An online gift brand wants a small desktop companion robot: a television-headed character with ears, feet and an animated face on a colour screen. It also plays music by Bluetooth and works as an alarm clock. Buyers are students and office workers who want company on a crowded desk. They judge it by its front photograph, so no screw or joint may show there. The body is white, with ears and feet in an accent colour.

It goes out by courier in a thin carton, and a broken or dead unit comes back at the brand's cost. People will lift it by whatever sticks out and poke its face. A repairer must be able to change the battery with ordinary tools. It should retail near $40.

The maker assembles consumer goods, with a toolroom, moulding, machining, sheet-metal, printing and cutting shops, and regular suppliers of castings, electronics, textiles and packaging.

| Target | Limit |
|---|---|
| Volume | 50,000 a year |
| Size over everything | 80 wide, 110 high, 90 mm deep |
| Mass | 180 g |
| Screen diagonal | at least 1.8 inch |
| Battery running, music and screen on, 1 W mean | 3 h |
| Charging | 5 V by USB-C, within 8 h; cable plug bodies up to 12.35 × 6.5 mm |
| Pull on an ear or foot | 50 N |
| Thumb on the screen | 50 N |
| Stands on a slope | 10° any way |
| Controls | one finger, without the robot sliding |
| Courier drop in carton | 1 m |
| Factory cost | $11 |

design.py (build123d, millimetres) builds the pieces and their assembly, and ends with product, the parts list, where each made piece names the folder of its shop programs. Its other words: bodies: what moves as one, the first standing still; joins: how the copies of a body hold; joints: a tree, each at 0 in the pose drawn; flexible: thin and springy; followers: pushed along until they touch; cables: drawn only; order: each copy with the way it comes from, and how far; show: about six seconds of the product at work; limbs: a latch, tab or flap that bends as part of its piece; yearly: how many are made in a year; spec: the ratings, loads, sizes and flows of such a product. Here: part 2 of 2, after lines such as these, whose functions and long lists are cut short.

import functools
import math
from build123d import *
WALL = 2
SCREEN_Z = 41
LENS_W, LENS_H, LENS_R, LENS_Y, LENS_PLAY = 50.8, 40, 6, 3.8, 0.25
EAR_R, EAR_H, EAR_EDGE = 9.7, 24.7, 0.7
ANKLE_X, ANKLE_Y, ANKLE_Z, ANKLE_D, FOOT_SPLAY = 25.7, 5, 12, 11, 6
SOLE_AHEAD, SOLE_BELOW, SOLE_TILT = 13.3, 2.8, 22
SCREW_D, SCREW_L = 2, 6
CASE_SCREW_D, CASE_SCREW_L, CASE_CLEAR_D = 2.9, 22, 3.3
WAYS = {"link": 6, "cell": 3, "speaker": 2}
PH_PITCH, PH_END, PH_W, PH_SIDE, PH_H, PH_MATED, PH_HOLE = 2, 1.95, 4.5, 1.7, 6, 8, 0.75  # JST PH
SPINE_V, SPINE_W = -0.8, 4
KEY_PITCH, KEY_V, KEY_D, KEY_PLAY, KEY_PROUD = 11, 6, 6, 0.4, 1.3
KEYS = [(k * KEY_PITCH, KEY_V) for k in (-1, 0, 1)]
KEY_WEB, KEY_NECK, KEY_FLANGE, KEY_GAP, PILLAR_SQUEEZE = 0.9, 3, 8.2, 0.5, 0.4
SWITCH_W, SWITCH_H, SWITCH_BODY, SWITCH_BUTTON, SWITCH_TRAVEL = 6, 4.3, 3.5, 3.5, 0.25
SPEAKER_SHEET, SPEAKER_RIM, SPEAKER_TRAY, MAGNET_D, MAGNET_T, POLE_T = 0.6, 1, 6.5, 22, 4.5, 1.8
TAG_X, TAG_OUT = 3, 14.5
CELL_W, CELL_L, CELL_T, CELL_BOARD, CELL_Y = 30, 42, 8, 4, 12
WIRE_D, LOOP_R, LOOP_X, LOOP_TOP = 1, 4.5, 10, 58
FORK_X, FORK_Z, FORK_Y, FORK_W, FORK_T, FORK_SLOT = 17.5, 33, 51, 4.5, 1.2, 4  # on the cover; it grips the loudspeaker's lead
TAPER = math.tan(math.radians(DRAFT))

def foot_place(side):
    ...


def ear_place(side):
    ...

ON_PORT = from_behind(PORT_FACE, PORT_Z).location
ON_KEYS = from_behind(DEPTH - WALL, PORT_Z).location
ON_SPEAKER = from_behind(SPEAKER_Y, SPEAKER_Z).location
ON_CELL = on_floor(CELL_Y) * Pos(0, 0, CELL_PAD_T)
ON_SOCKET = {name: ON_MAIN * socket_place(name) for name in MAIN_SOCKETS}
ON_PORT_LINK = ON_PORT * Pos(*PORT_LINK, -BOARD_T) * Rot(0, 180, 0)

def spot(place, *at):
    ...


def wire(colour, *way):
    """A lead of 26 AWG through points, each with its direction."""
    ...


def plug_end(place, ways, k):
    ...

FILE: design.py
def link_wire(k, colour):
    """One core of the flat ribbon from the main board to the port board; its loop lets the cover lie on the bench behind the shell."""
    start, end = plug_end(ON_SOCKET["link"], WAYS["link"], k), plug_end(ON_PORT_LINK, WAYS["link"], WAYS["link"] - 1 - k)
    x = ON_SOCKET["link"].position.X + (start[0] - ON_SOCKET["link"].position.X) * WIRE_D / PH_PITCH
    up, down = start[1] + LOOP_R, start[1] + 3 * LOOP_R
    return wire(colour, (start, (0, 1, 0)), ((start[0], up, start[2] + LOOP_R), (0, 0, 1)), ((x, up, SCREEN_Z), (0, 0, 1)), ((x, up, LOOP_TOP - LOOP_R), (0, 0, 1)),
                ((x, up + LOOP_R, LOOP_TOP), (0, 1, 0)), ((x, down, LOOP_TOP - LOOP_R), (0, 0, -1)),
                ((end[0] * WIRE_D / PH_PITCH, down, end[2] + 2 * LOOP_R), (0, 0, -1)), (end, (0, 1, 0)))


def cell_wire(k, colour):
    """Up from the cell's protection board and forward to its plug."""
    end = plug_end(ON_SOCKET["cell"], WAYS["cell"], k)
    return wire(colour, (spot(ON_CELL, end[0], CELL_L - CELL_BOARD / 2, CELL_T - 0.8), (0, 0, 1)), ((end[0], 45, 20), (0, -1, 0.1)), (end, (0, -1, 0)))


def speaker_wire(k, colour):
    """One core of the twin lead: from a solder tag through the cover's fork, and over a loop in the middle of the case to its plug."""
    start, end = spot(ON_SPEAKER, (2 * k - 1) * TAG_X, -TAG_OUT, -SPEAKER_TRAY - 1.2), plug_end(ON_SOCKET["speaker"], WAYS["speaker"], k)
    outer = WIRE_D * (1 - k)
    held, r = FORK_Y + FORK_SLOT - 1.5 * WIRE_D + outer, LOOP_R + outer
    up, down = end[1] + 2 * LOOP_R + r, end[1] + 2 * LOOP_R - r
    return wire(colour, (start, (0, -1, 0)), ((TAG_X + LOOP_R, start[1] - LOOP_R - WIRE_D * k, FORK_Z), (1, 0, 0)),
                ((FORK_X - FORK_T, held, FORK_Z), (1, 0, 0)), ((FORK_X + FORK_T, held, FORK_Z), (1, 0, 0)), ((FORK_X + FORK_T + r, held - r, FORK_Z), (0, -1, 0)),
                ((FORK_X, up, FORK_Z + LOOP_R), (-1, 0, 1)), ((LOOP_X, up, LOOP_TOP - LOOP_R), (0, 0, 1)), ((LOOP_X, up - r, LOOP_TOP + outer), (0, -1, 0)),
                ((LOOP_X, down, LOOP_TOP - LOOP_R), (0, 0, -1)), ((end[0] - LOOP_R / 2, down, end[2] + LOOP_R), (1, 0, -1)), (end, (0, -1, 0)))


def put(*copies, way=(0, 1, 0), travel=70):
    return {"put": list(copies), "from": list(way), "travel": travel}


def foot_axis(side, way):
    """Along a splayed foot: 1 into the shell, -1 out of it."""
    return -way * side * math.sin(math.radians(FOOT_SPLAY)), way * math.cos(math.radians(FOOT_SPLAY)), 0


def named(piece, first, last):
    return [f"{piece}-{k}" for k in range(first, last + 1)]


WHITE, MINT, FORWARD = "#f4f4f2 plastic", "#86dcca plastic", (0, -1, 0)
DISPLAY = "2.01 inch IPS TFT display, 240 x 296, SPI, 3.3 V, LED backlight 40 mA, 12-way tail"
SPEAKER = "full-range loudspeaker 36 x 16.5 with two ears, 4 ohm, 3 W"
CELL = "lithium pouch cell 803040, 3.7 V, 1 Ah, with protection board and 10k NTC thermistor"
SWITCH = "tactile switch 6 x 6 x 4.3, surface mount, 0.7 N"  # light enough to click before the robot slides on the desk
KEY_NAMES = ("volume down", "power", "volume up")
KEY_ROOT = SPINE_V + SPINE_W / 2 + 0.1
KEY_SWING = math.degrees(math.atan((KEY_GAP + SWITCH_TRAVEL) / (KEY_V + SWITCH_BUTTON / 2 - 0.3 - KEY_ROOT)))

product = {
    "name": "Desktop screen-face companion robot with Bluetooth speaker and alarm clock",
    "yearly": 50000,
    "pieces": {
        "Main shell": {"folder": "main_shell", "material": "ABS", "finish": WHITE},
        "Rear cover": {"folder": "rear_cover", "material": "ABS", "finish": WHITE},
        "Ear insert": {"folder": "ear_insert", "material": "silicone", "finish": MINT},
        "Ear keeper": {"folder": "ear_keeper", "material": "ABS", "finish": "dark grey plastic"},
        "Foot": {"folder": "foot", "material": "silicone", "finish": MINT},
        "Foot core": {"folder": "foot_core", "material": "PA6-GF30", "finish": "#e8e4d8 plastic"},
        "Lens": {"folder": "lens", "material": "acrylic", "finish": "clear"},
        "Lens tape": {"folder": "lens_tape", "material": "PET", "finish": "black plastic"},
        "Display gasket": {"folder": "display_gasket", "material": "foam", "finish": "black foam"},
        "Display tape": {"folder": "display_tape", "material": "PET", "finish": "#e4e4e4 plastic"},
        "Carrier": {"folder": "carrier", "material": "ABS", "finish": "dark grey plastic"},
        "Main board": {"folder": "main_board", "material": "FR4", "finish": "green"},
        "Port board": {"folder": "port_board", "material": "FR4", "finish": "green"},
        "Key strip": {"folder": "key_strip", "material": "silicone", "finish": MINT},
        "Speaker gasket": {"folder": "speaker_gasket", "material": "foam", "finish": "black foam"},
        "Grille cloth": {"folder": "grille_cloth", "material": "fabric", "finish": "dark grey fabric"},
        "Cell pad": {"folder": "cell_pad", "material": "foam", "finish": "black foam"},
        "Display": {"bought": DISPLAY, "material": "glass", "finish": "#141414 plastic", "grams": 7},
        "Display tail": {"bought": DISPLAY, "material": "polyimide", "finish": "#c8822a plastic", "grams": 0.1, "flexible": True},
        "Display socket": {"bought": "FPC connector Hirose FH12-12S-0.5SH, 12 ways, flip lock", "material": "pa6", "finish": "#e8dfc8 plastic", "grams": 0.15},
        **{f"{name.capitalize()} {part}": {"bought": f"JST PH {kind}, {ways} ways, 2 A", "material": "pa6", "finish": "#f0ead8 plastic", "grams": 0.06 * (ways + 1)}
           for name, ways in WAYS.items() for part, kind in (("socket", "upright header"), ("plug", "plug with crimp contacts"))},
        "Cell": {"bought": CELL, "material": "cell in aluminium foil", "finish": "aluminium", "grams": 19.3},
        "Speaker frame": {"bought": SPEAKER, "material": "zinc steel", "finish": "zinc steel", "grams": 16},
        "Speaker magnet": {"bought": SPEAKER, "material": "hard ferrite", "finish": "black ferrite", "grams": 6.2},
        "Speaker cone": {"bought": SPEAKER, "material": "paper", "finish": "black paper", "grams": 0.5, "flexible": True},
        "Speaker terminals": {"bought": SPEAKER, "material": "tinned brass on fibre board", "finish": "tin", "grams": 0.2},
        "USB-C socket": {"bought": "USB Type-C receptacle GT-USB-7051B, upright, 16 pins, 5 V 3 A", "material": "stainless steel", "finish": "stainless steel", "grams": 0.6},
        "Switch": {"bought": SWITCH, "material": "pa6", "finish": "black plastic", "grams": 0.25},
        "Switch button": {"bought": SWITCH, "material": "pa6", "finish": "grey plastic", "grams": 0.03},
        "Screw": {"bought": f"TAPPING {SCREW_D}x{SCREW_L}"},
        "Case screw": {"bought": f"TAPPING {CASE_SCREW_D}x{CASE_SCREW_L}"},
        "Rear pad": {"bought": "FOOT 8x2", "finish": "#d8d8d8 rubber"},
    },
    "bodies": {"body": ["Main shell-1"], **{f"{name} button": [f"Switch button-{k}"] for k, name in enumerate(KEY_NAMES, 1)}},
    "joins": [
        ["Ear insert-1", "Main shell-1", "snap"], ["Ear keeper-1", "Ear insert-1", "snap"],
        ["Foot-1", "Foot core-1", "overmould"], ["Foot-2", "Foot core-2", "overmould"],
        ["Display tape-1", "Carrier-1", "glue"], ["Display-1", "Display tape-1", "glue"], ["Cell-1", "Cell pad-1", "glue"],
        ["Lens tape-1", "Main shell-1", "glue"], ["Lens-1", "Lens tape-1", "glue"], ["Display gasket-1", "Main shell-1", "glue"],
        ["Cell pad-1", "Main shell-1", "glue"], ["Grille cloth-1", "Rear cover-1", "glue"], ["Speaker gasket-1", "Speaker cone-1", "glue"],
        ["Rear pad-1", "Main shell-1", "glue"], ["Rear pad-2", "Main shell-1", "glue"],
        *[[socket, "Main board-1", "solder"] for socket in ("Display socket-1", "Link socket-1", "Cell socket-1", "Speaker socket-1")],
        *[[part, "Port board-1", "solder"] for part in ("USB-C socket-1", "Link socket-2", *named("Switch", 1, 3))],
        # a JST PH plug holds by its own friction lock and pulls out by hand
        *[[f"{name} plug-{k}", f"{name} socket-{k}", "press"] for name, k in (("Link", 1), ("Link", 2), ("Cell", 1), ("Speaker", 1))],
    ],
    "joints": [{"name": f"{name} switch", "type": "slide", "on": "body", "moves": f"{name} button", "at": spot(ON_PORT, *key, SWITCH_H), "axis": list(FORWARD), "range": [0, SWITCH_TRAVEL]}
               for name, key in zip(KEY_NAMES, KEYS)],
    "limbs": [{"name": f"{name} key", "of": "Key strip-1", "box": [[u - KEY_FLANGE / 2 - 0.2, KEY_ROOT, -WALL - 1], [u + KEY_FLANGE / 2 + 0.2, v + KEY_FLANGE, WALL + 2]],
               "at": spot(ON_KEYS, u, KEY_ROOT, -KEY_WEB / 2), "axis": [1, 0, 0], "range": [0, KEY_SWING]} for name, (u, v) in zip(KEY_NAMES, KEYS)],
    "followers": [{"joint": f"{name} switch", "between": [f"Switch button-{k}", f"{name} key"], "toward": -1} for k, name in enumerate(KEY_NAMES, 1)],
    # Rails and what hangs on them (the robot has no motors, brakes, encoders or fans, and needs no stop button):
    #   VBUS   5 V, 1 A       USB-C socket, port board, link cable, charger (0.3 A) and power-path diode
    #   VBAT   3.7 V, 1 A     protected cell, three-wire cell cable (plus, thermistor, minus), power-path MOSFET
    #   VSYS   3.4 to 4.7 V   class-D amplifier, two-wire speaker cable, loudspeaker
    #   +3V3   3.3 V, 0.5 A   regulator: radio module; display and backlight through the tail
    #   Inputs: three keys through the link cable; the cell's voltage on the module, its thermistor on the charger
    "cables": [
        *[link_wire(k, colour) for k, colour in enumerate(("red", "black", "black", "yellow", "green", "blue"))],
        *[cell_wire(k, colour) for k, colour in enumerate(("red", "white", "black"))],
        *[speaker_wire(k, colour) for k, colour in enumerate(("red", "black"))],
    ],
    "order": [
        {"put": ["Main shell-1"]},
        *[step for k, side in ((1, -1), (2, 1)) for step in (
            {"group": f"foot {k}", "steps": [{"put": [f"Foot core-{k}"]}, put(f"Foot-{k}", way=foot_axis(side, -1), travel=15)]},  # moulded over its core
            put(f"@foot {k}", way=foot_axis(side, -1), travel=15),
            put(f"Screw-{10 + k}", way=foot_axis(side, 1)))],
        put("Display gasket-1"),
        {"group": "screen", "steps": [  # built, latched and tried on the bench
            {"put": ["Carrier-1"]},
            {"group": "main board", "steps": [{"put": ["Main board-1"]}, put("Display socket-1", "Link socket-1", "Cell socket-1", "Speaker socket-1", travel=10)]},
            put("@main board", travel=20),
            put(*named("Screw", 1, 2), travel=20),
            put("Link plug-1", travel=20),
            put("Display tape-1", way=FORWARD, travel=20),
            put("Display-1", "Display tail-1", way=FORWARD, travel=20)]},
        put("@screen"),
        put(*named("Screw", 3, 4)),
        put("Ear insert-1", way=(0, 0, 1), travel=15),
        put("Ear keeper-1", way=(0, 1, TAPER), travel=45),
        put("Lens tape-1", way=FORWARD, travel=20),
        put("Lens-1", way=FORWARD, travel=20),
        # pad and cell are carried in clear of the floor, and then pressed straight down
        {"put": ["Cell pad-1"], "path": [[0, 0, 2.5], [0, 60, 0]]},
        {"put": ["Cell-1"], "path": [[0, 0, 2.5], [0, 60, 0]]},
        {"group": "back", "steps": [
            {"put": ["Rear cover-1"]},
            put("Grille cloth-1", way=FORWARD),
            {"group": "loudspeaker", "steps": [{"put": ["Speaker frame-1", "Speaker magnet-1", "Speaker cone-1", "Speaker terminals-1"]}, put("Speaker gasket-1", travel=10)]},
            put("@loudspeaker", way=FORWARD),
            put(*named("Screw", 5, 6), way=FORWARD),
            put("Key strip-1", way=FORWARD),
            {"group": "port board", "steps": [
                {"put": ["Port board-1"]},
                put("USB-C socket-1", travel=10),
                *[put(f"Switch-{k}", f"Switch button-{k}", travel=10) for k in (1, 2, 3)],
                put("Link socket-2", way=FORWARD, travel=10)]},
            put("@port board", way=FORWARD),
            put(*named("Screw", 7, 10), way=FORWARD),
            put("Link plug-2", way=FORWARD)]},
        # the back lies on the bench behind the shell while its leads are plugged in, and is then tipped up and closed
        put("Speaker plug-1"),
        put("Cell plug-1"),
        put("@back"),
        put(*named("Case screw", 1, 4)),
        put(*named("Rear pad", 1, 2), way=(0, 0, -1), travel=10),
    ],
    "show": [
        {"move": {"power key": KEY_SWING}, "seconds": 0.8}, {"light": True, "seconds": 1.2}, {"move": {"power key": 0}, "seconds": 0.6},
        {"move": {"volume up key": KEY_SWING}, "seconds": 0.8}, {"move": {"volume up key": 0}, "seconds": 0.8},
        {"move": {"volume down key": KEY_SWING}, "seconds": 0.8}, {"move": {"volume down key": 0}, "seconds": 0.8},
    ],
    # The loads are a tug at an ear, a tug at a foot and a thumb on the lens.
    # 1 W is the mean draw with music and screen on; charging at full volume takes 5 V, 1 A.
    "spec": {"grams": 135, "volts": 5, "watts": 1, "run_hours": 3, "loads": [
        {"on": "Ear insert-1", "newtons": 50, "way": [0, 0, 1], "at": spot(ear_place(1), 0, EAR_R / 2, EAR_H / 2)},
        {"on": "Foot-2", "newtons": 50, "way": list(FORWARD), "at": spot(foot_place(1), 0, -SOLE_AHEAD / 2, 0)},
        {"on": "Lens-1", "newtons": 50, "way": [0, 1, 0], "at": [0, LENS_Y, SCREEN_Z]}]},
}
